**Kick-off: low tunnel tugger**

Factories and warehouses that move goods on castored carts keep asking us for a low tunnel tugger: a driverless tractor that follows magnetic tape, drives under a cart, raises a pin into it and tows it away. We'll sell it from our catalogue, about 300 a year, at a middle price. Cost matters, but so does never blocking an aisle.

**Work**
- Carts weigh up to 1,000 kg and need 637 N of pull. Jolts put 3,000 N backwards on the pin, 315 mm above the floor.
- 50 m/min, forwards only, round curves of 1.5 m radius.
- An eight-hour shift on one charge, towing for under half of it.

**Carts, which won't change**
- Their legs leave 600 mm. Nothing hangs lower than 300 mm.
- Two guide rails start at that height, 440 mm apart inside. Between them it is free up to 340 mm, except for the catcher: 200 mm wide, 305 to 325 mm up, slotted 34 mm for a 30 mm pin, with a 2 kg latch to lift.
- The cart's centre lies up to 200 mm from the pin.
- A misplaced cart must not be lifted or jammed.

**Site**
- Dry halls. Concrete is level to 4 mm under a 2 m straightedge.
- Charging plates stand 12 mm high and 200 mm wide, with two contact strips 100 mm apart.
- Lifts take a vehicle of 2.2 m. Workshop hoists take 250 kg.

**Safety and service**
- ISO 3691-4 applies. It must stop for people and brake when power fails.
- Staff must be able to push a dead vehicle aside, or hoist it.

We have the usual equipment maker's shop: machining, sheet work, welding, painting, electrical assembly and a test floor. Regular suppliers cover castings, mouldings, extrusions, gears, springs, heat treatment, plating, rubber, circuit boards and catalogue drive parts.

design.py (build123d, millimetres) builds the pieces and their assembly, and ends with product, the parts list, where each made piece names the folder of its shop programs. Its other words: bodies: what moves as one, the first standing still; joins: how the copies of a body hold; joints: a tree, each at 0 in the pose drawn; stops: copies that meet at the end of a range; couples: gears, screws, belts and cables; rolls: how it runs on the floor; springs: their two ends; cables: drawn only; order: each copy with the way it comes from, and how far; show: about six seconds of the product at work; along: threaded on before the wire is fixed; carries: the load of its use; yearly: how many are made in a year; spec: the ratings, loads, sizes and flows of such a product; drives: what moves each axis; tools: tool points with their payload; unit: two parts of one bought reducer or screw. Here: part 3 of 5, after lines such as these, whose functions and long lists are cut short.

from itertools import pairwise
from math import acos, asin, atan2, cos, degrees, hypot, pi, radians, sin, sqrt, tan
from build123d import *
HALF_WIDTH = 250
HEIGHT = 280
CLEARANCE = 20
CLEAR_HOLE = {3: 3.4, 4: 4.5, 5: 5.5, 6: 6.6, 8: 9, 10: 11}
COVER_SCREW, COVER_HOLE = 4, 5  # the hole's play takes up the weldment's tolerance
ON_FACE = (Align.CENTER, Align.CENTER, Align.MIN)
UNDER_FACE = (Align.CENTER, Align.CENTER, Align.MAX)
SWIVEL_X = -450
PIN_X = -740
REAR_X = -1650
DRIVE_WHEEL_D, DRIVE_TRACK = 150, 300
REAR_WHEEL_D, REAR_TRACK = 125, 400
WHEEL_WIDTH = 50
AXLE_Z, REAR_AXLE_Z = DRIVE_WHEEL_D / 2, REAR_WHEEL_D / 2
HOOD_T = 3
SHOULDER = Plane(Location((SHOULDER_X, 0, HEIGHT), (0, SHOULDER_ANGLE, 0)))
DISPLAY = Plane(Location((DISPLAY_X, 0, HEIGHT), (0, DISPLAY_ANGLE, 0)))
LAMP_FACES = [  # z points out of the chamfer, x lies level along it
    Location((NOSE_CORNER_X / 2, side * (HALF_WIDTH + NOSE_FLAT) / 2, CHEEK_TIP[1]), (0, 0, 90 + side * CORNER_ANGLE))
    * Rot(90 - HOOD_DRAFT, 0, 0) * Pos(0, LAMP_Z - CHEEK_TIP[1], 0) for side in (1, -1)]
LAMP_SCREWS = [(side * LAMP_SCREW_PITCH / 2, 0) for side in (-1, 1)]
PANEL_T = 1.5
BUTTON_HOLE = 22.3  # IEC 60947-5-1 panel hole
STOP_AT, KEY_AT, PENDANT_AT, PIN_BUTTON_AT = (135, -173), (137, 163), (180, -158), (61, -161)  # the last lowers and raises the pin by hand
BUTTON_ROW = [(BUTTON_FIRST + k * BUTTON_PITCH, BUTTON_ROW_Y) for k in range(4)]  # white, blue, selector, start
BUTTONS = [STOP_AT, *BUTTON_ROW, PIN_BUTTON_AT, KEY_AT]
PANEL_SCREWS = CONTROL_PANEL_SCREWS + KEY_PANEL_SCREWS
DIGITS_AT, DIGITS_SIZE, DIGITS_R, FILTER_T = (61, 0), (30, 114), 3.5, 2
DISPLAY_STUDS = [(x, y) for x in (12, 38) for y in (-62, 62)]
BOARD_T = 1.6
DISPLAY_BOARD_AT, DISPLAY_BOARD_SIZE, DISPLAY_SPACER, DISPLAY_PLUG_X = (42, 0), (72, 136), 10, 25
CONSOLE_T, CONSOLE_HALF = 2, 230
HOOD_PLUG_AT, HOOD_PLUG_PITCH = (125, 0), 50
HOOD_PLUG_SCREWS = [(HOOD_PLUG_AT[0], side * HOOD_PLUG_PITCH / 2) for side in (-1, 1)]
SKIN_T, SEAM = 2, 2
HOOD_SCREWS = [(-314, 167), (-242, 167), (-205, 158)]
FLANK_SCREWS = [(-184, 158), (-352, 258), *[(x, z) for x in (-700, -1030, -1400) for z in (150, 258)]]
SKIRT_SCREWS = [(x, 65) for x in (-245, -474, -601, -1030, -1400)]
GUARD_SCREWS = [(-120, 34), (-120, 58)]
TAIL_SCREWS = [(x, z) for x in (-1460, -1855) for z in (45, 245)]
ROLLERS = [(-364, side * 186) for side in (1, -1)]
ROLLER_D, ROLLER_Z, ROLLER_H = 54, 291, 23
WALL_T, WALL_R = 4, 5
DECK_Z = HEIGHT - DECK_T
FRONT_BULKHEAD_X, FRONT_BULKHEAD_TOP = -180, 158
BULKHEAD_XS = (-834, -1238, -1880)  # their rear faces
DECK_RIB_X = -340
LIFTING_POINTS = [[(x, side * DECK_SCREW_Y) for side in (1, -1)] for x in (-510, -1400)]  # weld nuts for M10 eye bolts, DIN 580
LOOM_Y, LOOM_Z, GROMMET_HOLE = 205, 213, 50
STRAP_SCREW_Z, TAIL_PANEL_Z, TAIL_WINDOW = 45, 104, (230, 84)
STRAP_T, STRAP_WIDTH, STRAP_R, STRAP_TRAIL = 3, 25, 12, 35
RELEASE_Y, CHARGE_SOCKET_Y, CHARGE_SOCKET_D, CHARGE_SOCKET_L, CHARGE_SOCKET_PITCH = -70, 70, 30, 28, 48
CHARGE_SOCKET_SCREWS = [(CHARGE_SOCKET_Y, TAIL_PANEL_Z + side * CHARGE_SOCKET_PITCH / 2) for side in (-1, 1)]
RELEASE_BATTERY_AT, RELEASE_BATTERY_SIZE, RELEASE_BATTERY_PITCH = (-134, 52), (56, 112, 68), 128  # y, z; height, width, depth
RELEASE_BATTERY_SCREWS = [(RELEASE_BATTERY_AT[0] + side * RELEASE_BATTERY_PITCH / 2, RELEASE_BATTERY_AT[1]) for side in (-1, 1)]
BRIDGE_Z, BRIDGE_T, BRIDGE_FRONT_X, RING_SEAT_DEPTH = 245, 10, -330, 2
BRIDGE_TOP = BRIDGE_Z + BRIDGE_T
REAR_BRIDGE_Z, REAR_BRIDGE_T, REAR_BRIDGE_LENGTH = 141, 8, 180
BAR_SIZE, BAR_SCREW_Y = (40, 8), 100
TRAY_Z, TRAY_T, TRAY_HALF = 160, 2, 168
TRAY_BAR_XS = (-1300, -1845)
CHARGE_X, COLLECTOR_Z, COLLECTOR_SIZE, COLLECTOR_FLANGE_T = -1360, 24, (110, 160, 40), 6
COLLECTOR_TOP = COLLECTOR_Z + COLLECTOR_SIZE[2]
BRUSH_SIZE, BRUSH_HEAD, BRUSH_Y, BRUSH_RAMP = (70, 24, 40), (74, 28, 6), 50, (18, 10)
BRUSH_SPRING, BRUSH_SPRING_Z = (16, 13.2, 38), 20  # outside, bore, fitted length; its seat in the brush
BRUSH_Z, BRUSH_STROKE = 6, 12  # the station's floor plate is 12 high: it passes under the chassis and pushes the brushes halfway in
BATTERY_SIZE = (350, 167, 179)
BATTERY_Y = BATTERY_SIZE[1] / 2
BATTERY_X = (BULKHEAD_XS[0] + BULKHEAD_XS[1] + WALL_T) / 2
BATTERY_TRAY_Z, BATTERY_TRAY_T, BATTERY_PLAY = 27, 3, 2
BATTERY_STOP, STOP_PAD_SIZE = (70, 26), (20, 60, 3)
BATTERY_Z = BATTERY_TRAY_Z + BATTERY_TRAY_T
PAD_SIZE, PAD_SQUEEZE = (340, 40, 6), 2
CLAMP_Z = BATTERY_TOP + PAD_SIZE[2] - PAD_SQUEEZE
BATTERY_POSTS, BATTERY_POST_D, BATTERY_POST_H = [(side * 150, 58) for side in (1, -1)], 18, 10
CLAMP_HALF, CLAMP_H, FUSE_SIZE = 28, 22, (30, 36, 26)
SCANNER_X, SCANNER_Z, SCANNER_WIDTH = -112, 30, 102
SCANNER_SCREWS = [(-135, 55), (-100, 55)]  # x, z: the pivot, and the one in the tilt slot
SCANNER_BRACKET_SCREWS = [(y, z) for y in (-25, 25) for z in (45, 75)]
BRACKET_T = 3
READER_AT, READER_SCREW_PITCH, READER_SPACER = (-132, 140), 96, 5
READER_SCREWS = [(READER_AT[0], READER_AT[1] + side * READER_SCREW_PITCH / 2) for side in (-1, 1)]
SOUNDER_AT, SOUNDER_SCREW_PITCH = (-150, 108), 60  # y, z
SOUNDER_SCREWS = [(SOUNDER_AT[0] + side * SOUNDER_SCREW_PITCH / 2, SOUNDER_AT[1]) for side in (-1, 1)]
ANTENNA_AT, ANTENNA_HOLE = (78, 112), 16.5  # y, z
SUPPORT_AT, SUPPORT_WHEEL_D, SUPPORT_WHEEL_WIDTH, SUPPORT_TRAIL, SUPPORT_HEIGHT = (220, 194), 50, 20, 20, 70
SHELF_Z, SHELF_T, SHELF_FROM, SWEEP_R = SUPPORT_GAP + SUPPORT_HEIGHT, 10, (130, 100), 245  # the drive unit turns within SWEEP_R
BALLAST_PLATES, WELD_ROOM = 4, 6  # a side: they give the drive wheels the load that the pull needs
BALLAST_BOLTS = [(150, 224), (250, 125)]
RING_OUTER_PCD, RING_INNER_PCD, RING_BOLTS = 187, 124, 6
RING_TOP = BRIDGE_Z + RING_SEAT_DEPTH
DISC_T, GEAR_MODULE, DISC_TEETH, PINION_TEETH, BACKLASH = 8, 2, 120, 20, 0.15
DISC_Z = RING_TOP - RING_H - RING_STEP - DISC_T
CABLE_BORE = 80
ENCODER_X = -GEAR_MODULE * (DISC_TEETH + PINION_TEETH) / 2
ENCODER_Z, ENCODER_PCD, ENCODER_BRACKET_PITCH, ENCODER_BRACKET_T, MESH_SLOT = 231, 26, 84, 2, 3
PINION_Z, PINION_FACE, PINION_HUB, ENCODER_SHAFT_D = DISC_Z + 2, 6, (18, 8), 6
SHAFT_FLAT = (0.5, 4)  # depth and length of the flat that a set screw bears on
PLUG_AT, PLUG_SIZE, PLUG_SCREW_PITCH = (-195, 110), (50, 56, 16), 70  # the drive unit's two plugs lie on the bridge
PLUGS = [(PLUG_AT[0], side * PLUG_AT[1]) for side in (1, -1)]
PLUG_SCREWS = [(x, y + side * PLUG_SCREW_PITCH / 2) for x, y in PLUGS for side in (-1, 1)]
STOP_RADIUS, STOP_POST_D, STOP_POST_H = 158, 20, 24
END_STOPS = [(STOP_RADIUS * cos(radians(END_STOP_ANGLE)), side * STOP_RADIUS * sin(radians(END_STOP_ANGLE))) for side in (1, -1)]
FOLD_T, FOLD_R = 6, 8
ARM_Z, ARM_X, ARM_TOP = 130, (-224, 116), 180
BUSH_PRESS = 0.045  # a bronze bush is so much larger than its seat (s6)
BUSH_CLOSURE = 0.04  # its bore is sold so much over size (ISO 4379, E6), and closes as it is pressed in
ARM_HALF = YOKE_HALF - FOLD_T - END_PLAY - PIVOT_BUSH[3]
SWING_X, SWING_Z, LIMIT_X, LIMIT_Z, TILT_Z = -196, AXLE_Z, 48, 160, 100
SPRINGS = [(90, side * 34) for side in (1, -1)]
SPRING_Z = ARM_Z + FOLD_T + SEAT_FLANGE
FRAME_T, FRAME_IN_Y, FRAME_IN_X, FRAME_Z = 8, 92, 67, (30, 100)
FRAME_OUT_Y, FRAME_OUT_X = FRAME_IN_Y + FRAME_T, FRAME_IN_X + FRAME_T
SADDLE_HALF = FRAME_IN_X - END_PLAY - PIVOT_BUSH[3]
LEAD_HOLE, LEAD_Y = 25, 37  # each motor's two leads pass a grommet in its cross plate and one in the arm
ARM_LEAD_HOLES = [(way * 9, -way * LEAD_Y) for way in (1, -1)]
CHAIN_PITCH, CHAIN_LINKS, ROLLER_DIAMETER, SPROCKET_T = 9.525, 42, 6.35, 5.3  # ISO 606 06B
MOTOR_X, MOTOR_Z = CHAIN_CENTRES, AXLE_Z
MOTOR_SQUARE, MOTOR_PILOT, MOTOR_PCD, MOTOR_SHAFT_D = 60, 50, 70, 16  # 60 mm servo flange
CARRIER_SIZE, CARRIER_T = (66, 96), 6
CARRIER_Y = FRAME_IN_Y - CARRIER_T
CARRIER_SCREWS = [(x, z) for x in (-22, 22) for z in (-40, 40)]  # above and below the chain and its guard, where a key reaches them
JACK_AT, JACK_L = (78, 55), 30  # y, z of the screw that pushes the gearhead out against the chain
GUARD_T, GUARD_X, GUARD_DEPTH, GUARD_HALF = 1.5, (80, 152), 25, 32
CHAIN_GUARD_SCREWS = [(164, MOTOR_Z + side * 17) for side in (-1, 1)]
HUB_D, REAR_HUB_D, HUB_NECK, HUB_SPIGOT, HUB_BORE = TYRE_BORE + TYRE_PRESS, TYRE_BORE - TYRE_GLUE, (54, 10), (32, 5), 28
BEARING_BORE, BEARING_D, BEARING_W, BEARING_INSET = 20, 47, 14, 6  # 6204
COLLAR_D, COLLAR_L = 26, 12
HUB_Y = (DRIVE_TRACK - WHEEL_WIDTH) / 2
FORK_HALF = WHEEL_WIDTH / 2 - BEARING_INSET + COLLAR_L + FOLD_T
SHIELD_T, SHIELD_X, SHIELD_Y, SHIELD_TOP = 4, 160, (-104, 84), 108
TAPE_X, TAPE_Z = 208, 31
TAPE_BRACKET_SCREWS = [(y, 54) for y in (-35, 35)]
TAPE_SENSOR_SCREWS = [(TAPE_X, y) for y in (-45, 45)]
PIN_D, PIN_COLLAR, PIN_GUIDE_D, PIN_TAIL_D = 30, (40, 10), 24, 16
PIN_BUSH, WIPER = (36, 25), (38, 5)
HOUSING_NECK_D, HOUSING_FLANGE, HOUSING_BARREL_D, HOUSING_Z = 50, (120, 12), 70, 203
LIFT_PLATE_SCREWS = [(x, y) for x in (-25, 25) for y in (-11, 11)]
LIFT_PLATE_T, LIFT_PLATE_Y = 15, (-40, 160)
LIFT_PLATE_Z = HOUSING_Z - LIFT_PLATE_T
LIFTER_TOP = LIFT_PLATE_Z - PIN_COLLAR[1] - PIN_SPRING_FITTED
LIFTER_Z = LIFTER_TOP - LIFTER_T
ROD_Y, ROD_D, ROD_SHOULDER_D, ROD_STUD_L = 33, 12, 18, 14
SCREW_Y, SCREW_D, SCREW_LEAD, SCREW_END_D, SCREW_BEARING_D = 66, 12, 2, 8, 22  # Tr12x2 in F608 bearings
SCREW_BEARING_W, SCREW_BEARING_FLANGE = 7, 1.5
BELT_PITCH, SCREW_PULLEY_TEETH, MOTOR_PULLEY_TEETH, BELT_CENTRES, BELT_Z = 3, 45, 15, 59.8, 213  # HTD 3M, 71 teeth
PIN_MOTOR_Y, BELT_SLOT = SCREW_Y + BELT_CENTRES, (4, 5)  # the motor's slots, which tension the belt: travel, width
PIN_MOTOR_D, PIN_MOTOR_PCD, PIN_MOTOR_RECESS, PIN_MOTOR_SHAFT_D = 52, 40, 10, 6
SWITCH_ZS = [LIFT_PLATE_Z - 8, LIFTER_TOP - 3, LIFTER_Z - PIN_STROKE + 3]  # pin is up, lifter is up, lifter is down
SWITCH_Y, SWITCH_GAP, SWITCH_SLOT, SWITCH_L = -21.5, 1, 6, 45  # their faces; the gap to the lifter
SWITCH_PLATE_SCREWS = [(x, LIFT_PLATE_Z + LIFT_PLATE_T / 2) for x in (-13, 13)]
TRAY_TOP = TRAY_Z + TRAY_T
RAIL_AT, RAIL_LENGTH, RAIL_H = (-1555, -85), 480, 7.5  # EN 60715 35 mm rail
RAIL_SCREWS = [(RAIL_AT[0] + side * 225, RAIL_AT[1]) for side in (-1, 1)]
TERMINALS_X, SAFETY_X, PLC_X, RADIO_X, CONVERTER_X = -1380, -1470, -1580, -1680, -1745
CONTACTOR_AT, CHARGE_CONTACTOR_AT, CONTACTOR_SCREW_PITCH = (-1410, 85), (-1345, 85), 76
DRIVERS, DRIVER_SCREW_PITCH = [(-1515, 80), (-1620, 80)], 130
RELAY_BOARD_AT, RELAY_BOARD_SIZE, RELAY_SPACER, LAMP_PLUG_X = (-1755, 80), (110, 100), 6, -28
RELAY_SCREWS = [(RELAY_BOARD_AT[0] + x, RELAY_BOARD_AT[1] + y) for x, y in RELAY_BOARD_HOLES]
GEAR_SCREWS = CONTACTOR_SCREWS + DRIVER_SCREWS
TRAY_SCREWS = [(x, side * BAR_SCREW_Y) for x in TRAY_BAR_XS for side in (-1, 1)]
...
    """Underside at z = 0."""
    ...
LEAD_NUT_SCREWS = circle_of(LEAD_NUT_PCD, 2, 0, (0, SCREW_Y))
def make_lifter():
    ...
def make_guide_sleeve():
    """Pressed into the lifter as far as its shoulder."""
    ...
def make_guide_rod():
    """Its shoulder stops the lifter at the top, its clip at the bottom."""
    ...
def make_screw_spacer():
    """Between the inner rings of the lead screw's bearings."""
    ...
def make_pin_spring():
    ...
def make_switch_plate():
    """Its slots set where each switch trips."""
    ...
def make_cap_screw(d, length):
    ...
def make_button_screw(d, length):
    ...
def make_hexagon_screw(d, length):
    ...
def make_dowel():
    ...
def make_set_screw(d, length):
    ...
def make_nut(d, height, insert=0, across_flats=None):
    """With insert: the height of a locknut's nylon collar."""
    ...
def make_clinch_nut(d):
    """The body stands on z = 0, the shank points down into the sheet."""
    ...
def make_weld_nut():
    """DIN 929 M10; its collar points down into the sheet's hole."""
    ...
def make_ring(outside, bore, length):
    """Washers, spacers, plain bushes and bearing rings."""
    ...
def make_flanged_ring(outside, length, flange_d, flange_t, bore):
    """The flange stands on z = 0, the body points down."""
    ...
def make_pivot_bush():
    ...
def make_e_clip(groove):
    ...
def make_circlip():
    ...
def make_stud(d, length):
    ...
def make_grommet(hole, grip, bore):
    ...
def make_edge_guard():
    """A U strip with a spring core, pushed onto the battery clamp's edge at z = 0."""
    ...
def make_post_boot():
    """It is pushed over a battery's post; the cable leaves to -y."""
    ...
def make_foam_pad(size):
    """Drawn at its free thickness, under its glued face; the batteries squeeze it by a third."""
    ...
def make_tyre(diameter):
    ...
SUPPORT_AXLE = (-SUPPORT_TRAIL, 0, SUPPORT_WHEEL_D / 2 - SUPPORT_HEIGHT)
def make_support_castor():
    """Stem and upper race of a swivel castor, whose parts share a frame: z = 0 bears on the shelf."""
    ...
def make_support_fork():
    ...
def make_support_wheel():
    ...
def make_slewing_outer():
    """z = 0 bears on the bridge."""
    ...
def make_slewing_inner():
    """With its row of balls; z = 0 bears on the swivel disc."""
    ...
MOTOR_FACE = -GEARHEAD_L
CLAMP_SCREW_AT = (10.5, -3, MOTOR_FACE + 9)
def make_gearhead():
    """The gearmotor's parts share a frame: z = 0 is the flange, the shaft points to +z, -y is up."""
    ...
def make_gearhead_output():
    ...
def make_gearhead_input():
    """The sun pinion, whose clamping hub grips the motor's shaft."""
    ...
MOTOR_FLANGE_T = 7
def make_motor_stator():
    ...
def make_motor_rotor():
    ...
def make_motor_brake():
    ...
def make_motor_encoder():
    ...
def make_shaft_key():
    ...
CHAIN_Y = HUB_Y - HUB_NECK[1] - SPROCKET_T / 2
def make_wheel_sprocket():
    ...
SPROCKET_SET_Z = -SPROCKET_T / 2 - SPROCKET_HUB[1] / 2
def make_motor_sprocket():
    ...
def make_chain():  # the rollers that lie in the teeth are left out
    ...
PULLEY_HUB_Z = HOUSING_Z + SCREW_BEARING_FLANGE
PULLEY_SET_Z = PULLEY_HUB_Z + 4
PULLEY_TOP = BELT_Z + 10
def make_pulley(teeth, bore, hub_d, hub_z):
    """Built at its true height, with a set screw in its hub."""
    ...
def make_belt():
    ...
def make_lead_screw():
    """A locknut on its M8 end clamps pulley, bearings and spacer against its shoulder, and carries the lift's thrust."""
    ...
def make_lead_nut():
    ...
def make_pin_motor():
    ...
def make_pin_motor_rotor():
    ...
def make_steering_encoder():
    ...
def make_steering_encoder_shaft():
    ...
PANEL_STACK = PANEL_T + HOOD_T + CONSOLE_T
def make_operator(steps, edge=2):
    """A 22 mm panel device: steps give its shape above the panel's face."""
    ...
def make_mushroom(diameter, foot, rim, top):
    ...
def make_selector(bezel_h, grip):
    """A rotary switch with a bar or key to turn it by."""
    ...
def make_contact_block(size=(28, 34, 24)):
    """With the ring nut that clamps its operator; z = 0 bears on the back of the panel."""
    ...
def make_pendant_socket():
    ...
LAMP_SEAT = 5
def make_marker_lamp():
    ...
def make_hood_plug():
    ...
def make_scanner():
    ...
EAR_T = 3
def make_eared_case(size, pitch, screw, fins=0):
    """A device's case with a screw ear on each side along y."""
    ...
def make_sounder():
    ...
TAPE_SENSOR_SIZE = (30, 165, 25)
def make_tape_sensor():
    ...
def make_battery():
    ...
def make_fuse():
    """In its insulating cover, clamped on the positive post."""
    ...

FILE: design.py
def make_collector():
    """Built at its true height; inside, a braid joins each brush to its stud on the top."""
    with BuildPart() as housing:
        with BuildSketch(Plane.XY.offset(COLLECTOR_TOP)):
            RectangleRounded(30, 2 * BAR_SCREW_Y + 24, 4)
            pierce([(0, side * BAR_SCREW_Y) for side in (-1, 1)], CLEAR_HOLE[6])
        extrude(amount=-COLLECTOR_FLANGE_T)
        with BuildSketch(Plane.XY.offset(COLLECTOR_Z)):
            RectangleRounded(*COLLECTOR_SIZE[:2], 8)
        extrude(amount=COLLECTOR_SIZE[2])
        head_z = BRUSH_Z + BRUSH_SIZE[2] - BRUSH_HEAD[2]
        for (length, width, _), low, high in ((BRUSH_SIZE, COLLECTOR_Z, head_z), (BRUSH_HEAD, head_z, head_z + BRUSH_HEAD[2] + BRUSH_STROKE)):
            with Locations(*[(0, side * BRUSH_Y, low) for side in (-1, 1)]):
                Box(length + 0.2, width + 0.2, high - low, align=ON_FACE, mode=Mode.SUBTRACT)
    return housing.part


def make_brush():
    """Its running face is z = 0, with a ramp at each end."""
    with BuildPart() as brush:
        (length, width, height), (run, rise) = BRUSH_SIZE, BRUSH_RAMP
        with BuildSketch(Plane.XZ):
            half = [(length / 2 - run, 0), (length / 2, rise), (length / 2, height)]
            Polygon(*half, *[(-x, z) for x, z in reversed(half)], align=None)
        extrude(amount=width / 2, both=True)
        with Locations((0, 0, height)):
            Box(*BRUSH_HEAD, align=UNDER_FACE)
        revolve(stepped(BRUSH_SPRING_Z - BRUSH_Z, [(BRUSH_SPRING[0] + 1, height)]), Axis.Z, mode=Mode.SUBTRACT)
    return brush.part


def make_charge_socket():
    with BuildPart() as socket:
        with BuildSketch():
            SlotCenterToCenter(CHARGE_SOCKET_PITCH, 14)
            Circle(CHARGE_SOCKET_D / 2 + 4)
            pierce([(side * CHARGE_SOCKET_PITCH / 2, 0) for side in (-1, 1)], CLEAR_HOLE[4])
        extrude(amount=EAR_T)
        revolve(stepped(-CHARGE_SOCKET_L, [(CHARGE_SOCKET_D, 20)]), Axis.Z)
        with Locations((0, 0, 2)):  # the two shrouded contacts
            with GridLocations(13, 0, 2, 1):
                Cylinder(4, 18, align=ON_FACE, mode=Mode.SUBTRACT)
    return socket.part


def make_rail():
    with BuildPart() as rail:
        with BuildSketch(Plane.YZ):
            half = [(13.5, 0), (13.5, RAIL_H - 1), (17.5, RAIL_H - 1), (17.5, RAIL_H), (12.5, RAIL_H), (12.5, 1)]
            Polygon(*half, *[(-y, z) for y, z in reversed(half)], align=None)
        extrude(amount=RAIL_LENGTH / 2, both=True)
        extrude(discs(Plane.XY, [(x - RAIL_AT[0], 0) for x, _ in RAIL_SCREWS], CLEAR_HOLE[4]), amount=1, mode=Mode.SUBTRACT)
    return rail.part


MODULE_HALF = 50


def make_rail_module(width, height):
    """A case that clips on the 35 mm rail, with a terminal step on each side."""
    with BuildPart() as module:
        with BuildSketch(Plane.YZ):
            half = [(17.5, RAIL_H), (17.5, RAIL_H - 1), (16.9, RAIL_H - 1), (18, 3), (MODULE_HALF, 3), (MODULE_HALF, height - 14),
                    (MODULE_HALF - 14, height - 14), (MODULE_HALF - 14, height)]
            Polygon(*half, *[(-y, z) for y, z in reversed(half)], align=None)
        extrude(amount=width / 2, both=True)
    return module.part


def make_antenna():
    with BuildPart() as antenna:
        revolve(stepped(-14, [(16, 0), (46, 15)]), Axis.Z)
        fillet(rims(antenna, (46, 15)), 6)
    return antenna.part


def make_antistatic_strap():
    """It is sold straight, and is longer than its drop: its end trails on the floor."""
    with BuildPart() as strap:
        line = [(-STRAP_TRAIL, 0), (0, 0), (0, STRAP_SCREW_Z + 13)]
        extrude(folded(Plane.XZ, line, STRAP_T, STRAP_R), amount=STRAP_WIDTH / 2, both=True)
        extrude(discs(Plane.YZ, [(0, STRAP_SCREW_Z)], CLEAR_HOLE[4]), amount=-STRAP_T, mode=Mode.SUBTRACT)
    return strap.part


def make_proximity_switch():
    with BuildPart() as switch:
        revolve(stepped(0, [(8, SWITCH_L - 8), (7, SWITCH_L)]), Axis.Z)
    return switch.part


# ======== Places: a copy's own z axis is turned to point DOWN, LEFT, RIGHT, AHEAD or ASTERN

DOWN, LEFT, RIGHT, AHEAD, ASTERN = Rot(180, 0, 0), Rot(-90, 0, 0), Rot(90, 0, 0), Rot(0, 90, 0), Rot(0, -90, 0)
OUTWARD = {1: LEFT, -1: RIGHT}
UNIT, PIN, BAY = Pos(SWIVEL_X, 0, 0), Pos(PIN_X, 0, 0), Pos(BATTERY_X, 0, 0)
DRIVE_SIDES = [UNIT, UNIT * Rot(0, 0, 180)]  # left, right
MOTORS = [side * Pos(MOTOR_X, CARRIER_Y, MOTOR_Z) * LEFT for side in DRIVE_SIDES]
MOTOR_SPROCKETS = [motor * Pos(0, 0, CHAIN_Y - CARRIER_Y) for motor in MOTORS]
DRIVE_HUBS = [side * Pos(0, HUB_Y, AXLE_Z) * LEFT for side in DRIVE_SIDES]
REAR_HUBS = [Pos(REAR_X, side * (REAR_TRACK - WHEEL_WIDTH) / 2, REAR_AXLE_Z) * OUTWARD[side] for side in (1, -1)]
HUBS = DRIVE_HUBS + REAR_HUBS
WHEEL_BEARINGS = [hub * Pos(0, 0, z) for hub in HUBS for z in (BEARING_INSET, CIRCLIP_Z - BEARING_W)]
AXLE_WASHERS = [*[side * Pos(0, FRAME_IN_Y, AXLE_Z) * RIGHT for side in DRIVE_SIDES], *[hub * Pos(0, 0, CIRCLIP_Z + COLLAR_L) for hub in DRIVE_HUBS],
                *[hub * Pos(0, 0, WHEEL_WIDTH / 2 - FORK_HALF) * DOWN for hub in REAR_HUBS]]
SWING_PINS = [UNIT * Pos(x, 0, z) * LEFT for x, z in ((SWING_X, SWING_Z), (LIMIT_X, LIMIT_Z))]
PIVOT_BUSHES = [*[UNIT * Pos(SWING_X, side * ARM_HALF, SWING_Z) * OUTWARD[side] for side in (1, -1)], *[side * Pos(SADDLE_HALF, 0, TILT_Z) * AHEAD for side in DRIVE_SIDES]]
TILT_PIN = UNIT * Pos(0, 0, TILT_Z) * AHEAD * Rot(0, 0, 90)
ENCODER = UNIT * Pos(ENCODER_X, 0, ENCODER_Z)
PINION = UNIT * Pos(ENCODER_X, 0, PINION_Z) * Rot(0, 0, 180 / PINION_TEETH)
SCREW_BEARINGS = [PIN * Pos(0, SCREW_Y, LIFT_PLATE_Z) * DOWN, PIN * Pos(0, SCREW_Y, HOUSING_Z)]
PIN_MOTOR = PIN * Pos(0, PIN_MOTOR_Y, LIFT_PLATE_Z + PIN_MOTOR_RECESS)
BATTERY_STOPS = [BAY * Rot(0, 0, turn) * Pos(BATTERY_SIZE[0] / 2 + BATTERY_PLAY, side * BATTERY_Y, BATTERY_Z) for turn in (0, 180) for side in (1, -1)]
BATTERIES = [BAY * Rot(0, 0, turn) * Pos(0, BATTERY_Y, BATTERY_Z) for turn in (0, 180)]
POSTS = [battery * Pos(*at, BATTERY_SIZE[2]) for battery in BATTERIES for at in BATTERY_POSTS]  # the second is the pack's positive
CORNERS = [Rot(), DOWN]  # a corner's plates are turned over for the right side
SUPPORTS = [UNIT * Pos(SUPPORT_AT[0], side * SUPPORT_AT[1], SHELF_Z) for side in (1, -1)]
PANEL, DIAL = Location(SHOULDER) * Pos(0, 0, PANEL_T), Location(DISPLAY)
DISPLAY_BOARD_Z = -HOOD_T - DISPLAY_SPACER - BOARD_T
LEGEND_T, ISOLATOR_L = 1, 46


def on_flanks(points):
    return [Pos(x, side * HALF_WIDTH, z) * OUTWARD[side] for side in (1, -1) for x, z in points]


def placed(piece, places):
    return [place * piece for place in places]


def spots(points, z, turn=Rot(), frame=Location()):
    return [frame * Pos(x, y, z) * turn for x, y in points]


if __name__ == "__main__":
    assembly = Compound(children=[
        # Chassis
        Location() * make_left_wall(),  # Left wall-1
        Location() * make_right_wall(),  # Right wall-1
        Pos(FRONT_BULKHEAD_X, 0, 0) * make_front_bulkhead(),  # Front bulkhead-1
        *placed(make_bulkhead(), [Pos(BULKHEAD_XS[0], 0, 0), Pos(BULKHEAD_XS[1] + WALL_T, 0, 0) * Rot(0, 0, 180)]),  # Bulkhead
        Pos(BULKHEAD_XS[2], 0, 0) * make_tail_bulkhead(),  # Tail bulkhead-1
        UNIT * Pos(0, 0, BRIDGE_Z) * make_swivel_bridge(),  # Swivel bridge-1
        Pos(DECK_RIB_X, 0, BRIDGE_TOP) * make_deck_rib(),  # Deck rib-1
        Pos(REAR_X, 0, REAR_BRIDGE_Z) * make_rear_bridge(),  # Rear bridge-1
        *placed(make_cross_bar(), [*[Pos(x, 0, TRAY_Z - BAR_SIZE[1]) for x in TRAY_BAR_XS], Pos(CHARGE_X, 0, COLLECTOR_TOP)]),  # Cross bar
        Pos(BATTERY_X, 0, BATTERY_TRAY_Z) * make_battery_tray(),  # Battery tray-1
        *placed(make_battery_stop(), BATTERY_STOPS),  # Battery stop
        Location() * make_nose_guard(),  # Nose guard-1
        Pos(0, 0, CLEARANCE) * make_nose_floor(),  # Nose floor-1
        *placed(make_grommet(GROMMET_HOLE, WALL_T, GROMMET_HOLE - 8), [Pos(x, side * LOOM_Y, LOOM_Z) * AHEAD for x in BULKHEAD_XS[:2] for side in (1, -1)]),  # Grommet
        *placed(make_weld_nut(), spots(sum(LIFTING_POINTS, []), DECK_Z - WALL_T, DOWN)),  # Lifting nut
        # Front corners
        *placed(make_castor_shelf(), [UNIT * Pos(0, 0, SHELF_Z + SHELF_T / 2) * corner for corner in CORNERS]),  # Castor shelf
        *placed(make_ballast_plate(), [UNIT * Pos(0, 0, SHELF_Z + (k + 1.5) * SHELF_T) * corner for k in range(BALLAST_PLATES) for corner in CORNERS]),  # Ballast plate
        *placed(make_cap_screw(8, 50), spots(both_sides(BALLAST_BOLTS), SHELF_Z + (BALLAST_PLATES + 1) * SHELF_T, frame=UNIT)),  # Ballast bolt
        *placed(make_support_castor(), SUPPORTS),  # Support castor
        *placed(make_support_fork(), SUPPORTS),  # Support fork
        *placed(make_support_wheel(), [support * Pos(SUPPORT_AXLE) * LEFT for support in SUPPORTS]),  # Support wheel
        # Outer panels
        *placed(make_skirt(), [Pos(0, side * (HALF_WIDTH - SKIN_T / 2), 0) for side in (1, -1)]),  # Skirt
        *placed(make_flank_panel(), [Pos(0, side * (HALF_WIDTH - SKIN_T / 2), 0) for side in (1, -1)]),  # Flank panel
        Location() * make_tail_cover(),  # Tail cover-1
        *placed(make_button_screw(COVER_SCREW, 6), on_flanks(SKIRT_SCREWS + GUARD_SCREWS + FLANK_SCREWS + TAIL_SCREWS)),  # Panel screw
        Pos(0, 0, DECK_Z) * make_front_deck(),  # Front deck-1
        Pos(0, 0, DECK_Z) * make_battery_deck(),  # Battery deck-1
        Pos(0, 0, DECK_Z) * make_rear_deck(),  # Rear deck-1
        *placed(make_button_screw(COVER_SCREW, 8), spots(sum(DECK_SCREWS, []), HEIGHT)),  # Deck screw
        *placed(make_roller_post(), spots(ROLLERS, BRIDGE_TOP)),  # Roller post
        *placed(make_guide_roller(), spots(ROLLERS, ROLLER_Z)),  # Guide roller
        *placed(make_ring(16, 8.4, 1.6), spots(ROLLERS, BRIDGE_TOP + POST_H)),  # Roller washer
        *placed(make_button_screw(8, 70), spots(ROLLERS, BRIDGE_TOP + POST_H + 1.6)),  # Roller screw
        # Hood
        Location() * make_hood(),  # Hood-1
        Location(CONSOLE) * make_console(),  # Console-1
        *placed(make_ring(7.1, 5, 16), [Pos(x, side * (CONSOLE_HALF - CONSOLE_T), z) * OUTWARD[side] for side in (1, -1) for x, z in HOOD_SCREWS]),  # Console standoff
        *placed(make_button_screw(5, 16), on_flanks(HOOD_SCREWS)),  # Hood screw
        Location(CONSOLE) * Pos(*HOOD_PLUG_AT, -CONSOLE_T) * make_hood_plug(),  # Hood plug-1
        *placed(make_button_screw(4, 8), spots(HOOD_PLUG_SCREWS, 0, frame=Location(CONSOLE))),  # Plug screw
        Location(SHOULDER) * make_control_panel(),  # Control panel-1
        Location(SHOULDER) * make_key_panel(),  # Key panel-1
        *placed(make_clinch_nut(4), spots(PANEL_SCREWS, -PANEL_STACK, DOWN, PANEL)),  # Console nut
        *placed(make_button_screw(4, 10), spots(PANEL_SCREWS, 0, frame=PANEL)),  # Console screw
        PANEL * Pos(*STOP_AT) * make_ring(58, BUTTON_HOLE, LEGEND_T),  # Stop legend-1
        PANEL * Pos(*STOP_AT, LEGEND_T) * make_operator([(28, 8), (22, 14)], 1),  # Stop button-1
        PANEL * Pos(*STOP_AT, LEGEND_T) * make_mushroom(38, 14, 22, 38),  # Stop mushroom-1
        PANEL * Pos(*BUTTON_ROW[0]) * make_operator([(28, 4), (25, 14)], 4),  # White button-1
        PANEL * Pos(*BUTTON_ROW[1]) * make_operator([(28, 4), (25, 14)], 4),  # Blue button-1
        PANEL * Pos(*BUTTON_ROW[2]) * make_selector(8, (26, 8, 12)),  # Selector-1
        PANEL * Pos(*BUTTON_ROW[3]) * make_operator([(28, 10)], 1),  # Start button-1
        PANEL * Pos(*BUTTON_ROW[3]) * make_mushroom(40, 10, 13, 26),  # Start mushroom-1
        PANEL * Pos(*PIN_BUTTON_AT) * make_operator([(28, 3), (22, 4)], 0.5),  # Black button-1
        PANEL * Pos(*KEY_AT) * make_selector(14, (22, 4, 14)),  # Key switch-1
        *placed(make_contact_block(), [*spots(BUTTONS, -PANEL_T, DOWN, PANEL), Pos(BULKHEAD_XS[2] + WALL_T, RELEASE_Y, TAIL_PANEL_Z) * AHEAD]),  # Contact block
        PANEL * Pos(*PENDANT_AT) * make_pendant_socket(),  # Pendant socket-1
        PANEL * Pos(*PENDANT_AT, -PANEL_T) * DOWN * make_nut(12, 6),  # Socket nut-1
        DIAL * make_display_bezel(),  # Display bezel-1
        DIAL * Pos(*DIGITS_AT) * make_display_filter(),  # Display filter-1
        *placed(make_stud(3, 20), spots(DISPLAY_STUDS, PANEL_T, DOWN, DIAL)),  # Display stud
        *placed(make_ring(6, 3.2, DISPLAY_SPACER), spots(DISPLAY_STUDS, -HOOD_T, DOWN, DIAL)),  # Display spacer
        DIAL * Pos(*DISPLAY_BOARD_AT, DISPLAY_BOARD_Z) * make_display_board(),  # Display board-1
        *placed(make_nut(3, 2.4), spots(DISPLAY_STUDS, DISPLAY_BOARD_Z, DOWN, DIAL)),  # Display nut
        *placed(make_marker_lamp(), LAMP_FACES),  # Marker lamp
        *placed(make_button_screw(4, 16), [face * Pos(*p, LAMP_SEAT) for face in LAMP_FACES for p in LAMP_SCREWS]),  # Lamp screw
        *placed(make_nut(4, 3.2, 1.8), [face * Pos(*p, -HOOD_T) * DOWN for face in LAMP_FACES for p in LAMP_SCREWS]),  # Lamp nut
        # Nose bay
        Location() * make_scanner_bracket(),  # Scanner bracket-1
        *placed(make_clinch_nut(5), [Pos(FRONT_BULKHEAD_X + WALL_T + BRACKET_T, y, z) * AHEAD for y, z in SCANNER_BRACKET_SCREWS]),  # Bracket nut
        Pos(SCANNER_X, 0, SCANNER_Z) * make_scanner(),  # Scanner-1
        *placed(make_button_screw(5, 10), [Pos(x, side * (SCANNER_WIDTH / 2 + BRACKET_T), z) * OUTWARD[side] for side in (1, -1) for x, z in SCANNER_SCREWS]),  # Scanner screw

        *placed(make_button_screw(5, 10), [Pos(FRONT_BULKHEAD_X, y, z) * ASTERN for y, z in SCANNER_BRACKET_SCREWS]),  # Bracket screw
        *placed(make_ring(8, 4.3, READER_SPACER), spots(READER_SCREWS, CLEARANCE + WALL_T)),  # Reader spacer
        Pos(*READER_AT, CLEARANCE + WALL_T + READER_SPACER) * make_eared_case((72, 76, 24), READER_SCREW_PITCH, 4),  # Tag reader-1
        *placed(make_button_screw(4, 12), spots(READER_SCREWS, CLEARANCE + WALL_T + READER_SPACER + EAR_T)),  # Reader screw
        Pos(FRONT_BULKHEAD_X + WALL_T, *SOUNDER_AT) * AHEAD * Rot(0, 0, 90) * make_sounder(),  # Sounder-1
        *placed(make_button_screw(4, 8), [Pos(FRONT_BULKHEAD_X + WALL_T + EAR_T, y, z) * AHEAD for y, z in SOUNDER_SCREWS]),  # Sounder screw
        Pos(FRONT_BULKHEAD_X + WALL_T, *ANTENNA_AT) * AHEAD * make_antenna(),  # Antenna-1
        Pos(FRONT_BULKHEAD_X, *ANTENNA_AT) * ASTERN * make_nut(16, 8),  # Antenna nut-1
        # Swivel
        UNIT * Pos(0, 0, RING_TOP) * make_slewing_outer(),  # Slewing ring outer-1
        UNIT * Pos(0, 0, DISC_Z + DISC_T) * make_slewing_inner(),  # Slewing ring inner-1
        *placed(make_cap_screw(8, 25), spots(circle_of(RING_OUTER_PCD, RING_BOLTS), BRIDGE_TOP, frame=UNIT)),  # Ring bolt
        UNIT * Pos(0, 0, DISC_Z) * make_swivel_disc(),  # Swivel disc-1
        *placed(make_dowel(), spots(DISC_DOWELS, DISC_Z, frame=UNIT) + spots(RING_DOWEL, BRIDGE_TOP, DOWN, UNIT)),  # Dowel
        UNIT * make_yoke(),  # Yoke-1
        *placed(make_cap_screw(8, 30), spots(RING_INNER_BOLTS, DISC_Z - FOLD_T, DOWN, UNIT)),  # Yoke bolt
        UNIT * Pos(0, 0, DISC_Z - FOLD_T) * make_grommet(CABLE_BORE, FOLD_T + DISC_T, CABLE_BORE - 4),  # Swivel grommet-1
        UNIT * Pos(0, 0, RING_TOP) * make_grommet(RING_OPENING, BRIDGE_TOP - RING_TOP, RING_OPENING - 4),  # Bridge grommet-1
        UNIT * Pos(*PLUGS[0], BRIDGE_TOP) * make_eared_case(PLUG_SIZE, PLUG_SCREW_PITCH, 4),  # Power plug-1
        UNIT * Pos(*PLUGS[1], BRIDGE_TOP) * make_eared_case(PLUG_SIZE, PLUG_SCREW_PITCH, 4),  # Signal plug-1
        *placed(make_button_screw(4, 12), spots(PLUG_SCREWS, BRIDGE_TOP + EAR_T, frame=UNIT)),  # Bridge plug screw
        *placed(make_stop_post(), [UNIT * Pos(STOP_RADIUS, 0, DISC_Z), *spots(END_STOPS, BRIDGE_Z, DOWN, UNIT)]),  # Stop post
        UNIT * Pos(STOP_RADIUS, 0, DISC_Z + STOP_POST_H) * make_cap_screw(8, 40),  # Post bolt-1
        UNIT * Pos(STOP_RADIUS, 0, DISC_Z - FOLD_T) * DOWN * make_nut(8, 6.8, 2.4),  # Post nut-1
        *placed(make_cap_screw(8, 35), spots(END_STOPS, BRIDGE_Z - STOP_POST_H, DOWN, UNIT)),  # Post screw
        ENCODER * make_encoder_bracket(),  # Encoder bracket-1
        *placed(make_button_screw(5, 10), spots(ENCODER_BRACKET_SCREWS, BRIDGE_Z - ENCODER_BRACKET_T, DOWN, UNIT)),  # Bracket screw
        ENCODER * make_steering_encoder(),  # Steering encoder-1
        PINION * Pos(0, 0, ENCODER_Z - PINION_Z) * make_steering_encoder_shaft(),  # Steering encoder shaft-1
        *placed(make_button_screw(3, 8), spots(circle_of(ENCODER_PCD, 3), -ENCODER_BRACKET_T, DOWN, ENCODER)),  # Encoder screw
        PINION * make_encoder_pinion(),  # Encoder pinion-1
        PINION * Pos(ENCODER_SHAFT_D / 2 - SHAFT_FLAT[0] + 8, 0, PINION_SET_Z) * AHEAD * make_set_screw(3, 8),  # Hub set screw-1
        # Suspension
        UNIT * make_swing_arm(),  # Swing arm-1
        UNIT * make_tilt_saddle(),  # Tilt saddle-1
        UNIT * Pos(SWING_X, 0, 0) * Rot(0, 0, 90) * make_pivot_saddle(),  # Pivot saddle-1
        *placed(make_pivot_bush(), PIVOT_BUSHES),  # Pivot bush
        *placed(make_grommet(LEAD_HOLE, FOLD_T, LEAD_HOLE - 4), spots(ARM_LEAD_HOLES, ARM_Z, frame=UNIT)),  # Arm grommet
        *placed(make_swing_pin(), SWING_PINS),  # Swing pin
        TILT_PIN * make_tilt_pin(),  # Tilt pin-1
        *placed(make_e_clip(12), [pin * end * Pos(0, 0, grip) for pin, grip in zip([*SWING_PINS, TILT_PIN], (SWING_GRIP, SWING_GRIP, TILT_GRIP)) for end in (Rot(), DOWN)]),  # Pin clip
        *placed(make_spring_seat(), spots(SPRINGS, ARM_Z + FOLD_T, frame=UNIT) + spots(SPRINGS, DISC_Z - FOLD_T, DOWN, UNIT)),  # Spring seat
        *placed(make_suspension_spring(), spots(SPRINGS, SPRING_Z, frame=UNIT)),  # Suspension spring
        # Drive frame
        *placed(make_motor_plate(), [side * Pos(0, FRAME_IN_Y, 0) for side in DRIVE_SIDES]),  # Motor plate
        *placed(make_cross_plate(), [side * Pos(FRAME_IN_X, 0, 0) for side in DRIVE_SIDES]),  # Cross plate
        *placed(make_grommet(LEAD_HOLE, FRAME_T, LEAD_HOLE - 4), [side * Pos(FRAME_IN_X, -LEAD_Y, MOTOR_Z) * AHEAD for side in DRIVE_SIDES]),  # Frame grommet
        UNIT * make_motor_shield(),  # Motor shield-1
        *placed(make_stub_axle(), [side * Pos(0, FRAME_OUT_Y, AXLE_Z) * LEFT for side in DRIVE_SIDES]),  # Stub axle
        *placed(make_gearhead(), MOTORS),  # Gearhead
        *placed(make_gearhead_output(), MOTORS),  # Gearhead output
        *placed(make_gearhead_input(), MOTORS),  # Gearhead input
        *placed(make_cap_screw(4, 10), [motor * Pos(*CLAMP_SCREW_AT) * RIGHT for motor in MOTORS]),  # Clamp screw
        *placed(make_cap_screw(5, 16), [motor * Pos(*p, MOTOR_FACE - MOTOR_FLANGE_T) * DOWN for motor in MOTORS for p in MOTOR_SCREWS]),  # Flange screw
        *placed(make_motor_stator(), MOTORS),  # Motor stator
        *placed(make_motor_rotor(), MOTORS),  # Motor rotor
        *placed(make_motor_brake(), MOTORS),  # Motor brake
        *placed(make_motor_encoder(), MOTORS),  # Motor encoder
        *placed(make_motor_carrier(), MOTORS),  # Motor carrier
        *placed(make_button_screw(6, 16), [motor * Pos(*p, CARRIER_T) for motor in MOTORS for p in MOTOR_SCREWS]),  # Motor screw
        *placed(make_ring(12, 6.4, 1.6), [motor * Pos(*p, CARRIER_T + FRAME_T) for motor in MOTORS for p in CARRIER_SCREWS]),  # Motor washer
        *placed(make_cap_screw(6, 16), [motor * Pos(*p, CARRIER_T + FRAME_T + 1.6) for motor in MOTORS for p in CARRIER_SCREWS]),  # Carrier screw
        *placed(make_hexagon_screw(6, JACK_L), [side * Pos(MOTOR_X - MOTOR_SQUARE / 2 - JACK_L, *JACK_AT) * ASTERN for side in DRIVE_SIDES]),  # Jack screw
        *placed(make_nut(6, 5.2), [side * Pos(FRAME_IN_X, *JACK_AT) * ASTERN for side in DRIVE_SIDES]),  # Jack nut
        *placed(make_shaft_key(), MOTORS),  # Shaft key
        *placed(make_motor_sprocket(), MOTOR_SPROCKETS),  # Motor sprocket
        *placed(make_set_screw(4, 8), [sprocket * Pos(0, -MOTOR_SHAFT_D / 2 - 2 - 8, SPROCKET_SET_Z) * RIGHT for sprocket in MOTOR_SPROCKETS]),  # Sprocket set screw
        *placed(make_chain(), [side * Pos(0, CHAIN_Y, AXLE_Z) * LEFT for side in DRIVE_SIDES]),  # Chain
        *placed(make_chain_guard(), [side * Pos(0, FRAME_OUT_Y, MOTOR_Z) for side in DRIVE_SIDES]),  # Chain guard
        *placed(make_button_screw(4, 8), [side * Pos(x, FRAME_OUT_Y + GUARD_T, z) * LEFT for side in DRIVE_SIDES for x, z in CHAIN_GUARD_SCREWS]),  # Guard screw
        UNIT * make_tape_bracket(),  # Tape bracket-1
        *placed(make_button_screw(5, 10), [UNIT * Pos(SHIELD_X + BRACKET_T, y, z) * AHEAD for y, z in TAPE_BRACKET_SCREWS]),  # Bracket screw
        UNIT * Pos(TAPE_X, 0, TAPE_Z) * make_tape_sensor(),  # Tape sensor-1
        *placed(make_button_screw(4, 35), spots(TAPE_SENSOR_SCREWS, TAPE_Z - BRACKET_T, DOWN, UNIT)),  # Sensor screw
        *placed(make_nut(4, 3.2, 1.8), spots(TAPE_SENSOR_SCREWS, TAPE_Z + TAPE_SENSOR_SIZE[2], frame=UNIT)),  # Sensor nut
        # Wheels: left and right drive, left and right rear
        *placed(make_drive_hub(), DRIVE_HUBS),  # Drive hub
        *placed(make_tyre(DRIVE_WHEEL_D), DRIVE_HUBS),  # Drive tyre
        *placed(make_wheel_sprocket(), [hub * Pos(0, 0, CHAIN_Y - HUB_Y) for hub in DRIVE_HUBS]),  # Wheel sprocket
        *placed(make_button_screw(5, 12), [hub * Pos(*p, -HUB_NECK[1] - SPROCKET_T) * DOWN for hub in DRIVE_HUBS for p in SPROCKET_HOLES]),  # Sprocket screw
        *placed(make_rear_hub(), REAR_HUBS),  # Rear hub
        *placed(make_tyre(REAR_WHEEL_D), REAR_HUBS),  # Rear tyre
        *placed(make_ring(BEARING_D, 29.2, BEARING_W), WHEEL_BEARINGS),  # Wheel bearing outer
        *placed(make_ring(28.6, BEARING_BORE, BEARING_W), WHEEL_BEARINGS),  # Wheel bearing inner
        *placed(make_outer_spacer(), [hub * Pos(0, 0, BEARING_INSET + BEARING_W) for hub in HUBS]),  # Outer spacer
        *placed(make_inner_spacer(), [hub * Pos(0, 0, BEARING_INSET + BEARING_W) for hub in HUBS]),  # Inner spacer
        *placed(make_circlip(), [hub * Pos(0, 0, CIRCLIP_Z) for hub in HUBS]),  # Circlip
        *placed(make_axle_collar(), [*[hub * Pos(0, 0, CIRCLIP_Z) for hub in HUBS], *[hub * Pos(0, 0, BEARING_INSET) * DOWN for hub in REAR_HUBS]]),  # Axle collar
        *placed(make_ring(30, 17, 3), AXLE_WASHERS),  # Axle washer
        *placed(make_nut(16, 14.8, 4.8), [washer * Pos(0, 0, 3) for washer in AXLE_WASHERS]),  # Axle nut
        *placed(make_fork_cheek(), [Pos(REAR_X, side * REAR_TRACK / 2, REAR_AXLE_Z) * Rot(0, 0, turn) for side in (1, -1) for turn in (0, 180)]),  # Fork cheek
        *placed(make_rear_axle(), [hub * Pos(0, 0, WHEEL_WIDTH / 2 + FORK_HALF) * DOWN for hub in REAR_HUBS]),  # Rear axle
        *placed(make_cap_screw(8, 16), spots(REAR_BRIDGE_SCREWS, REAR_BRIDGE_Z - FOLD_T, DOWN, Pos(REAR_X, 0, 0))),  # Fork bolt
        # Tow pin module
        PIN * make_pin_housing(),  # Pin housing-1
        *placed(make_cap_screw(10, 20), spots(HOUSING_BOLTS, BRIDGE_TOP, frame=PIN)),  # Housing bolt
        *placed(make_ring(PIN_BUSH[0] + BUSH_PRESS, PIN_D + BUSH_CLOSURE, PIN_BUSH[1]), [PIN * Pos(0, 0, z) for z in (HOUSING_Z, HEIGHT - WIPER[1] - PIN_BUSH[1])]),  # Pin bush
        PIN * Pos(0, 0, HEIGHT - WIPER[1]) * make_ring(WIPER[0] + 0.2, PIN_BODY_D, WIPER[1]),  # Wiper-1
        PIN * make_tow_pin(),  # Tow pin-1
        PIN * Pos(0, 0, LIFTER_Z) * DOWN * make_e_clip(12),  # Pin clip
        PIN * Pos(0, 0, LIFTER_TOP) * make_pin_spring(),  # Pin spring-1
        PIN * Pos(0, 0, LIFT_PLATE_Z) * make_lift_plate(),  # Lift plate-1
        *placed(make_cap_screw(6, 25), spots(LIFT_PLATE_SCREWS, LIFT_PLATE_Z, DOWN, PIN)),  # Lift plate screw
        PIN * Pos(0, ROD_Y, 0) * make_guide_rod(),  # Guide rod-1
        PIN * Pos(0, ROD_Y, ROD_CLIP_Z) * DOWN * make_e_clip(9),  # Rod clip-1
        PIN * Pos(0, 0, LIFTER_Z) * make_lifter(),  # Lifter-1
        PIN * Pos(0, ROD_Y, LIFTER_Z) * make_guide_sleeve(),  # Guide sleeve-1
        PIN * Pos(0, SCREW_Y, 0) * make_lead_screw(),  # Lead screw-1
        PIN * Pos(0, SCREW_Y, LIFTER_TOP) * make_lead_nut(),  # Lead nut-1
        *placed(make_cap_screw(4, 16), spots(LEAD_NUT_SCREWS, LIFTER_TOP + 5, frame=PIN)),  # Lead nut screw
        *placed(make_flanged_ring(SCREW_BEARING_D, SCREW_BEARING_W, 25, SCREW_BEARING_FLANGE, 12.2), SCREW_BEARINGS),  # Screw bearing outer
        *placed(make_ring(12.1, SCREW_END_D, SCREW_BEARING_W), [bearing * Pos(0, 0, SCREW_BEARING_FLANGE) * DOWN for bearing in SCREW_BEARINGS]),  # Screw bearing inner
        PIN * Pos(0, SCREW_Y, LIFT_PLATE_Z + SCREW_BEARING_W - SCREW_BEARING_FLANGE) * make_screw_spacer(),  # Screw spacer-1
        PIN * Pos(0, SCREW_Y, 0) * make_pulley(SCREW_PULLEY_TEETH, SCREW_END_D, 24, PULLEY_HUB_Z),  # Screw pulley-1
        PIN * Pos(SCREW_END_D / 2 - SHAFT_FLAT[0] + 8, SCREW_Y, PULLEY_SET_Z) * AHEAD * make_set_screw(3, 8),  # Hub set screw-2
        PIN * Pos(0, SCREW_Y, PULLEY_TOP) * make_nut(8, 6.8, 2.4),  # Screw locknut-1
        PIN * Pos(0, PIN_MOTOR_Y, 0) * make_pulley(MOTOR_PULLEY_TEETH, PIN_MOTOR_SHAFT_D, 17, PULLEY_HUB_Z),  # Motor pulley-1
        PIN * Pos(PIN_MOTOR_SHAFT_D / 2 - SHAFT_FLAT[0] + 8, PIN_MOTOR_Y, PULLEY_SET_Z) * AHEAD * make_set_screw(3, 8),  # Hub set screw-3
        PIN * Pos(0, SCREW_Y, BELT_Z + 0.5) * Rot(0, 0, 90) * make_belt(),  # Belt-1
        PIN_MOTOR * make_pin_motor(),  # Pin motor-1
        PIN_MOTOR * make_pin_motor_rotor(),  # Pin motor rotor-1
        *placed(make_ring(9, 4.3, 0.8), spots(PIN_MOTOR_SCREWS, HOUSING_Z, frame=PIN)),  # Pin motor washer
        *placed(make_cap_screw(4, 12), spots(PIN_MOTOR_SCREWS, HOUSING_Z + 0.8, frame=PIN)),  # Pin motor screw
        PIN * Pos(0, LIFT_PLATE_Y[0], 0) * make_switch_plate(),  # Switch plate-1
        *placed(make_button_screw(5, 12), [PIN * Pos(x, LIFT_PLATE_Y[0] - BRACKET_T, z) * RIGHT for x, z in SWITCH_PLATE_SCREWS]),  # Switch plate screw
        *placed(make_proximity_switch(), [PIN * Pos(0, SWITCH_Y, z) * RIGHT for z in SWITCH_ZS]),  # Proximity switch
        *placed(make_nut(8, 4), [PIN * Pos(0, LIFT_PLATE_Y[0] + y, z) * turn for y, turn in ((-BRACKET_T, RIGHT), (0, LEFT)) for z in SWITCH_ZS]),  # Switch nut
        # Supply
        *placed(make_battery(), BATTERIES),  # Battery
        POSTS[1] * make_fuse(),  # Fuse-1
        *placed(make_post_boot(), [POSTS[0], *POSTS[2:]]),  # Post boot
        *placed(make_tie_post(), spots(TIE_POSTS, BATTERY_Z, frame=BAY)),  # Tie post
        BAY * Pos(0, 0, CLAMP_Z) * make_battery_clamp(),  # Battery clamp-1
        *placed(make_edge_guard(), [BAY * Pos(0, side * (CLAMP_HALF - BRACKET_T / 2), CLAMP_Z + CLAMP_H) for side in (1, -1)]),  # Edge guard
        BAY * Pos(0, 0, CLAMP_Z) * make_foam_pad(PAD_SIZE),  # Battery pad-1
        *placed(make_foam_pad(STOP_PAD_SIZE), [stop * Pos(0, 0, BATTERY_STOP[1] / 2) * AHEAD for stop in BATTERY_STOPS]),  # Stop pad
        *placed(make_button_screw(8, 16), spots(TIE_POSTS, BATTERY_TRAY_Z, DOWN, BAY) + spots(TIE_POSTS, CLAMP_Z + BRACKET_T, frame=BAY)),  # Tie screw
        Pos(CHARGE_X, 0, 0) * make_collector(),  # Collector-1
        *placed(make_brush(), [Pos(CHARGE_X, side * BRUSH_Y, BRUSH_Z) for side in (1, -1)]),  # Brush
        *placed(make_ring(*BRUSH_SPRING), [Pos(CHARGE_X, side * BRUSH_Y, BRUSH_SPRING_Z) for side in (1, -1)]),  # Brush spring
        *placed(make_ring(18, 6.4, 1.6), [Pos(CHARGE_X, side * BAR_SCREW_Y, COLLECTOR_TOP - COLLECTOR_FLANGE_T) * DOWN for side in (1, -1)]),  # Block washer
        *placed(make_button_screw(6, 16), [Pos(CHARGE_X, side * BAR_SCREW_Y, COLLECTOR_TOP - COLLECTOR_FLANGE_T - 1.6) * DOWN for side in (1, -1)]),  # Block screw
        Pos(BULKHEAD_XS[2], 0, TAIL_PANEL_Z) * ASTERN * make_selector(6, (44, 10, 16)),  # Isolator handle-1
        Pos(BULKHEAD_XS[2] + WALL_T, 0, TAIL_PANEL_Z) * AHEAD * make_contact_block((48, 48, ISOLATOR_L)),  # Isolator-1
        Pos(BULKHEAD_XS[2], RELEASE_Y, TAIL_PANEL_Z) * ASTERN * make_selector(14, (22, 4, 14)),  # Brake release-1
        Pos(BULKHEAD_XS[2], CHARGE_SOCKET_Y, TAIL_PANEL_Z) * ASTERN * make_charge_socket(),  # Charging socket-1
        *placed(make_button_screw(4, 8), [Pos(BULKHEAD_XS[2] - EAR_T, y, z) * ASTERN for y, z in CHARGE_SOCKET_SCREWS]),  # Socket screw
        Pos(BULKHEAD_XS[2] + WALL_T, *RELEASE_BATTERY_AT) * AHEAD * make_eared_case(RELEASE_BATTERY_SIZE, RELEASE_BATTERY_PITCH, 4),  # Release battery-1
        *placed(make_button_screw(4, 8), [Pos(BULKHEAD_XS[2] + WALL_T + EAR_T, y, z) * AHEAD for y, z in RELEASE_BATTERY_SCREWS]),  # Release screw
        Pos(BULKHEAD_XS[2], 0, 0) * make_antistatic_strap(),  # Antistatic strap-1
        Pos(BULKHEAD_XS[2] - STRAP_T, 0, STRAP_SCREW_Z) * ASTERN * make_ring(9, 4.3, 0.8),  # Strap washer-1
        Pos(BULKHEAD_XS[2] - STRAP_T - 0.8, 0, STRAP_SCREW_Z) * ASTERN * make_button_screw(4, 8),  # Strap screw-1
        # Electrics tray
        Pos(0, 0, TRAY_Z) * make_electrics_tray(),  # Electrics tray-1
        *placed(make_button_screw(6, 10), spots(TRAY_SCREWS, TRAY_TOP)),  # Tray screw
        *placed(make_clinch_nut(4), spots(GEAR_SCREWS + RAIL_SCREWS, TRAY_Z, DOWN)),  # Device nut
        *placed(make_clinch_nut(3), spots(RELAY_SCREWS, TRAY_Z, DOWN)),  # Board nut
        *placed(make_eared_case((56, 60, 78), CONTACTOR_SCREW_PITCH, 4), spots([CONTACTOR_AT, CHARGE_CONTACTOR_AT], TRAY_TOP)),  # Contactor
        *placed(make_eared_case((84, 114, 46), DRIVER_SCREW_PITCH, 4, fins=7), spots(DRIVERS, TRAY_TOP)),  # Motor driver
        *placed(make_button_screw(4, 8), spots(GEAR_SCREWS, TRAY_TOP + EAR_T)),  # Device screw
        *placed(make_button_screw(4, 6), spots(RAIL_SCREWS, TRAY_TOP + 1)),  # Rail screw
        Pos(*RAIL_AT, TRAY_TOP) * make_rail(),  # Rail-1
        Pos(TERMINALS_X, RAIL_AT[1], TRAY_TOP) * make_rail_module(80, 78),  # Terminal block-1
        Pos(SAFETY_X, RAIL_AT[1], TRAY_TOP) * make_rail_module(68, 104),  # Safety controller-1
        Pos(PLC_X, RAIL_AT[1], TRAY_TOP) * make_rail_module(130, 82),  # PLC-1
        Pos(RADIO_X, RAIL_AT[1], TRAY_TOP) * make_rail_module(40, 90),  # Radio-1
        Pos(CONVERTER_X, RAIL_AT[1], TRAY_TOP) * make_rail_module(56, 100),  # Converter-1
        *placed(make_ring(6, 3.2, RELAY_SPACER), spots(RELAY_SCREWS, TRAY_TOP)),  # Board spacer
        Pos(*RELAY_BOARD_AT, TRAY_TOP + RELAY_SPACER) * make_relay_board(),  # Relay board-1
        *placed(make_cap_screw(3, 12), spots(RELAY_SCREWS, TRAY_TOP + RELAY_SPACER + BOARD_T)),  # Board screw
    ])


# ======== The product

PITCH = {3: 0.5, 4: 0.7, 5: 0.8, 6: 1, 8: 1.25, 10: 1.5}
X, Y, Z = (1, 0, 0), (0, 1, 0), (0, 0, 1)
BACK, STARBOARD, BELOW = (-1, 0, 0), (0, -1, 0), (0, 0, -1)
ACROSS = {1: Y, -1: STARBOARD}
BLACK, ZINC, STEEL = "black paint", "zinc steel", "mild steel S235"
GEARHEAD = "planetary gearbox 60 mm, 20:1, sealed, 50 N m, 90 N m peak, 16 mm shaft for 1,500 N radial"
MOTOR = "brushless servo motor 24 V 400 W, 3200 rpm, with 2 N m spring brake, safety encoder and torsion-rated leads"
SLEWING_RING = "slewing ring bearing 100 x 210, four-point, sealed, with dowel holes"
LEAD_SCREW = "lead screw Tr12x2 with a machined end and flanged bronze nut"
PIN_MOTOR_NAME = "DC motor 24 V 40 W, 3000 rpm"
ENCODER_NAME = "absolute multi-turn safety encoder 36 mm, 24 V, CANopen Safety"
SCREW_BEARING = "flanged ball bearing F608-2RS"
SUPPORT = "swivel castor 50 mm, 80 kg, with an M10 stem"
COLLECTOR = "charging collector with two sprung brushes, 24 V 60 A"
STOP_NAME, START_NAME = "emergency stop push button 22 mm, latching", "mushroom push button 22 mm"


def copies(name, *numbers):
    return [f"{name}-{k}" for k in numbers]


def span(name, last, first=1):
    return copies(name, *range(first, last + 1))


def made(material, finish, *names):
    return {name: {"folder": name.lower().replace(" ", "_"), "material": material, "finish": finish} for name in names}


def standard(size, *names, **more):
    return {name: {"bought": size, **more} for name in names}


def bought(name, finish, grams, material="steel", **more):
    return {"bought": name, "finish": finish, "grams": grams, "material": material, **more}


def thread(d, start, way, length, pitch=None, male=False):
    return {"male": male, "d": d, "pitch": pitch or PITCH[d], "from": list(start), "to": [p + w * length for p, w in zip(start, way)]}


def tapped(d, points, z, way, length):
    return [thread(d, (x, y, z), way, length) for x, y in points]


def operator(name, finish, grams):
    return bought(name, finish, grams, "PA6", threads=[thread(22, (0, 0, -1), BELOW, 17, 1, male=True)])


def pulley(teeth, bore, hub_d, grams):
    return bought(f"timing pulley HTD 3M, {teeth} teeth, bore {bore}", "aluminium", grams, "aluminium", threads=[thread(3, (hub_d / 2, 0, PULLEY_SET_Z), BACK, (hub_d - bore) / 2)])


PIECES = {
    **made(STEEL, BLACK, "Left wall", "Right wall", "Front bulkhead", "Bulkhead", "Tail bulkhead", "Swivel bridge", "Deck rib", "Rear bridge", "Cross bar", "Battery tray", "Battery stop",
           "Nose guard", "Nose floor", "Castor shelf", "Ballast plate", "Scanner bracket", "Yoke", "Swing arm", "Tilt saddle", "Pivot saddle", "Motor plate", "Cross plate",
           "Motor shield", "Fork cheek"),
    **made("steel DC01", BLACK, "Skirt", "Flank panel", "Tail cover", "Console", "Chain guard"),
    **made(STEEL, ZINC, "Swivel disc", "Encoder bracket", "Motor carrier", "Battery clamp", "Switch plate"),
    **made("free-cutting steel 11SMnPb30", ZINC, "Tie post"),
    **made("galvanised steel DX51D", ZINC, "Electrics tray"),
    **made("ABS", "#efe63f plastic", "Hood"),
    **made("aluminium 5052-H32", BLACK, "Control panel", "Key panel", "Display bezel", "Front deck", "Battery deck", "Rear deck"),
    **made("aluminium 5052-H32", "aluminium", "Tape bracket"),
    **made("aluminium 6061-T6", "aluminium", "Lift plate", "Lifter", "Rear hub", "Spring seat"),
    **made("acrylic", "#e0233c plastic", "Display filter"),
    **made("acetal (POM)", "white plastic", "Guide roller"),
    **made("brass C360", "brass", "Encoder pinion"),
    **made("phosphor bronze", "bronze", "Guide sleeve"),
    **made("FR4", "green plastic", "Display board", "Relay board"),
    **made("free-cutting steel 11SMnPb30", "blackened steel", "Roller post", "Stop post", "Inner spacer", "Outer spacer", "Axle collar", "Screw spacer"),
    **made("steel C45", "blackened steel", "Swing pin", "Tilt pin", "Stub axle", "Rear axle", "Drive hub", "Pin housing", "Guide rod"),
    **made("alloy steel 42CrMo4", "chrome", "Tow pin"),
    **made("spring steel", "steel", "Suspension spring", "Pin spring"),
    # Screws that have no locknut go in with medium thread locker
    **standard("ISO7380 M3x8", "Encoder screw"),
    **standard("ISO7380 M4x6", "Rail screw"),
    **standard("ISO7380 M4x6", "Panel screw", finish="blackened steel"),
    **standard("ISO7380 M4x8", "Plug screw", "Guard screw", "Device screw", "Strap screw", "Socket screw", "Release screw"),
    **standard("ISO7380 M4x8", "Sounder screw", "Deck screw", finish="blackened steel"),
    **standard("ISO7380 M4x10", "Console screw", finish="blackened steel"),
    **standard("ISO7380 M4x12", "Bridge plug screw"),
    **standard("ISO7380 M4x12", "Reader screw", finish="blackened steel"),
    **standard("ISO7380 M4x16", "Lamp screw", finish="blackened steel"),
    **standard("ISO7380 M4x35", "Sensor screw"),
    **standard("ISO7380 M5x10", "Scanner screw", "Bracket screw", finish="blackened steel"),
    **standard("ISO7380 M5x12", "Sprocket screw", "Switch plate screw"),
    **standard("ISO7380 M5x16", "Hood screw", finish="blackened steel"),
    **standard("ISO7380 M6x10", "Tray screw"),
    **standard("ISO7380 M6x16", "Motor screw", "Block screw"),
    **standard("ISO7380 M8x16", "Tie screw"),
    **standard("ISO7380 M8x70", "Roller screw", finish="blackened steel"),
    **standard("ISO4762 M3x12", "Board screw"),
    **standard("ISO4762 M4x10", "Clamp screw"),
    **standard("ISO4762 M4x12", "Pin motor screw"),
    **standard("ISO4762 M4x16", "Lead nut screw"),
    **standard("ISO4762 M5x16", "Flange screw"),
    **standard("ISO4762 M6x16", "Carrier screw"),
    **standard("ISO4762 M6x25", "Lift plate screw"),
    **standard("ISO4762 M8x16", "Fork bolt"),
    **standard("ISO4762 M8x25", "Ring bolt"),
    **standard("ISO4762 M8x30", "Yoke bolt"),
    **standard("ISO4762 M8x35", "Post screw"),
    **standard("ISO4762 M8x40", "Post bolt"),
    **standard("ISO4762 M8x50", "Ballast bolt"),
    **standard("ISO4762 M10x20", "Housing bolt"),
    **standard("ISO4017 M6x30", "Jack screw"),
    **standard("ISO2338 6x16", "Dowel"),
    **standard("ISO4026 M3x8", "Hub set screw"),
    **standard("ISO4026 M4x8", "Sprocket set screw"),
    **standard("ISO4032 M3", "Display nut"),
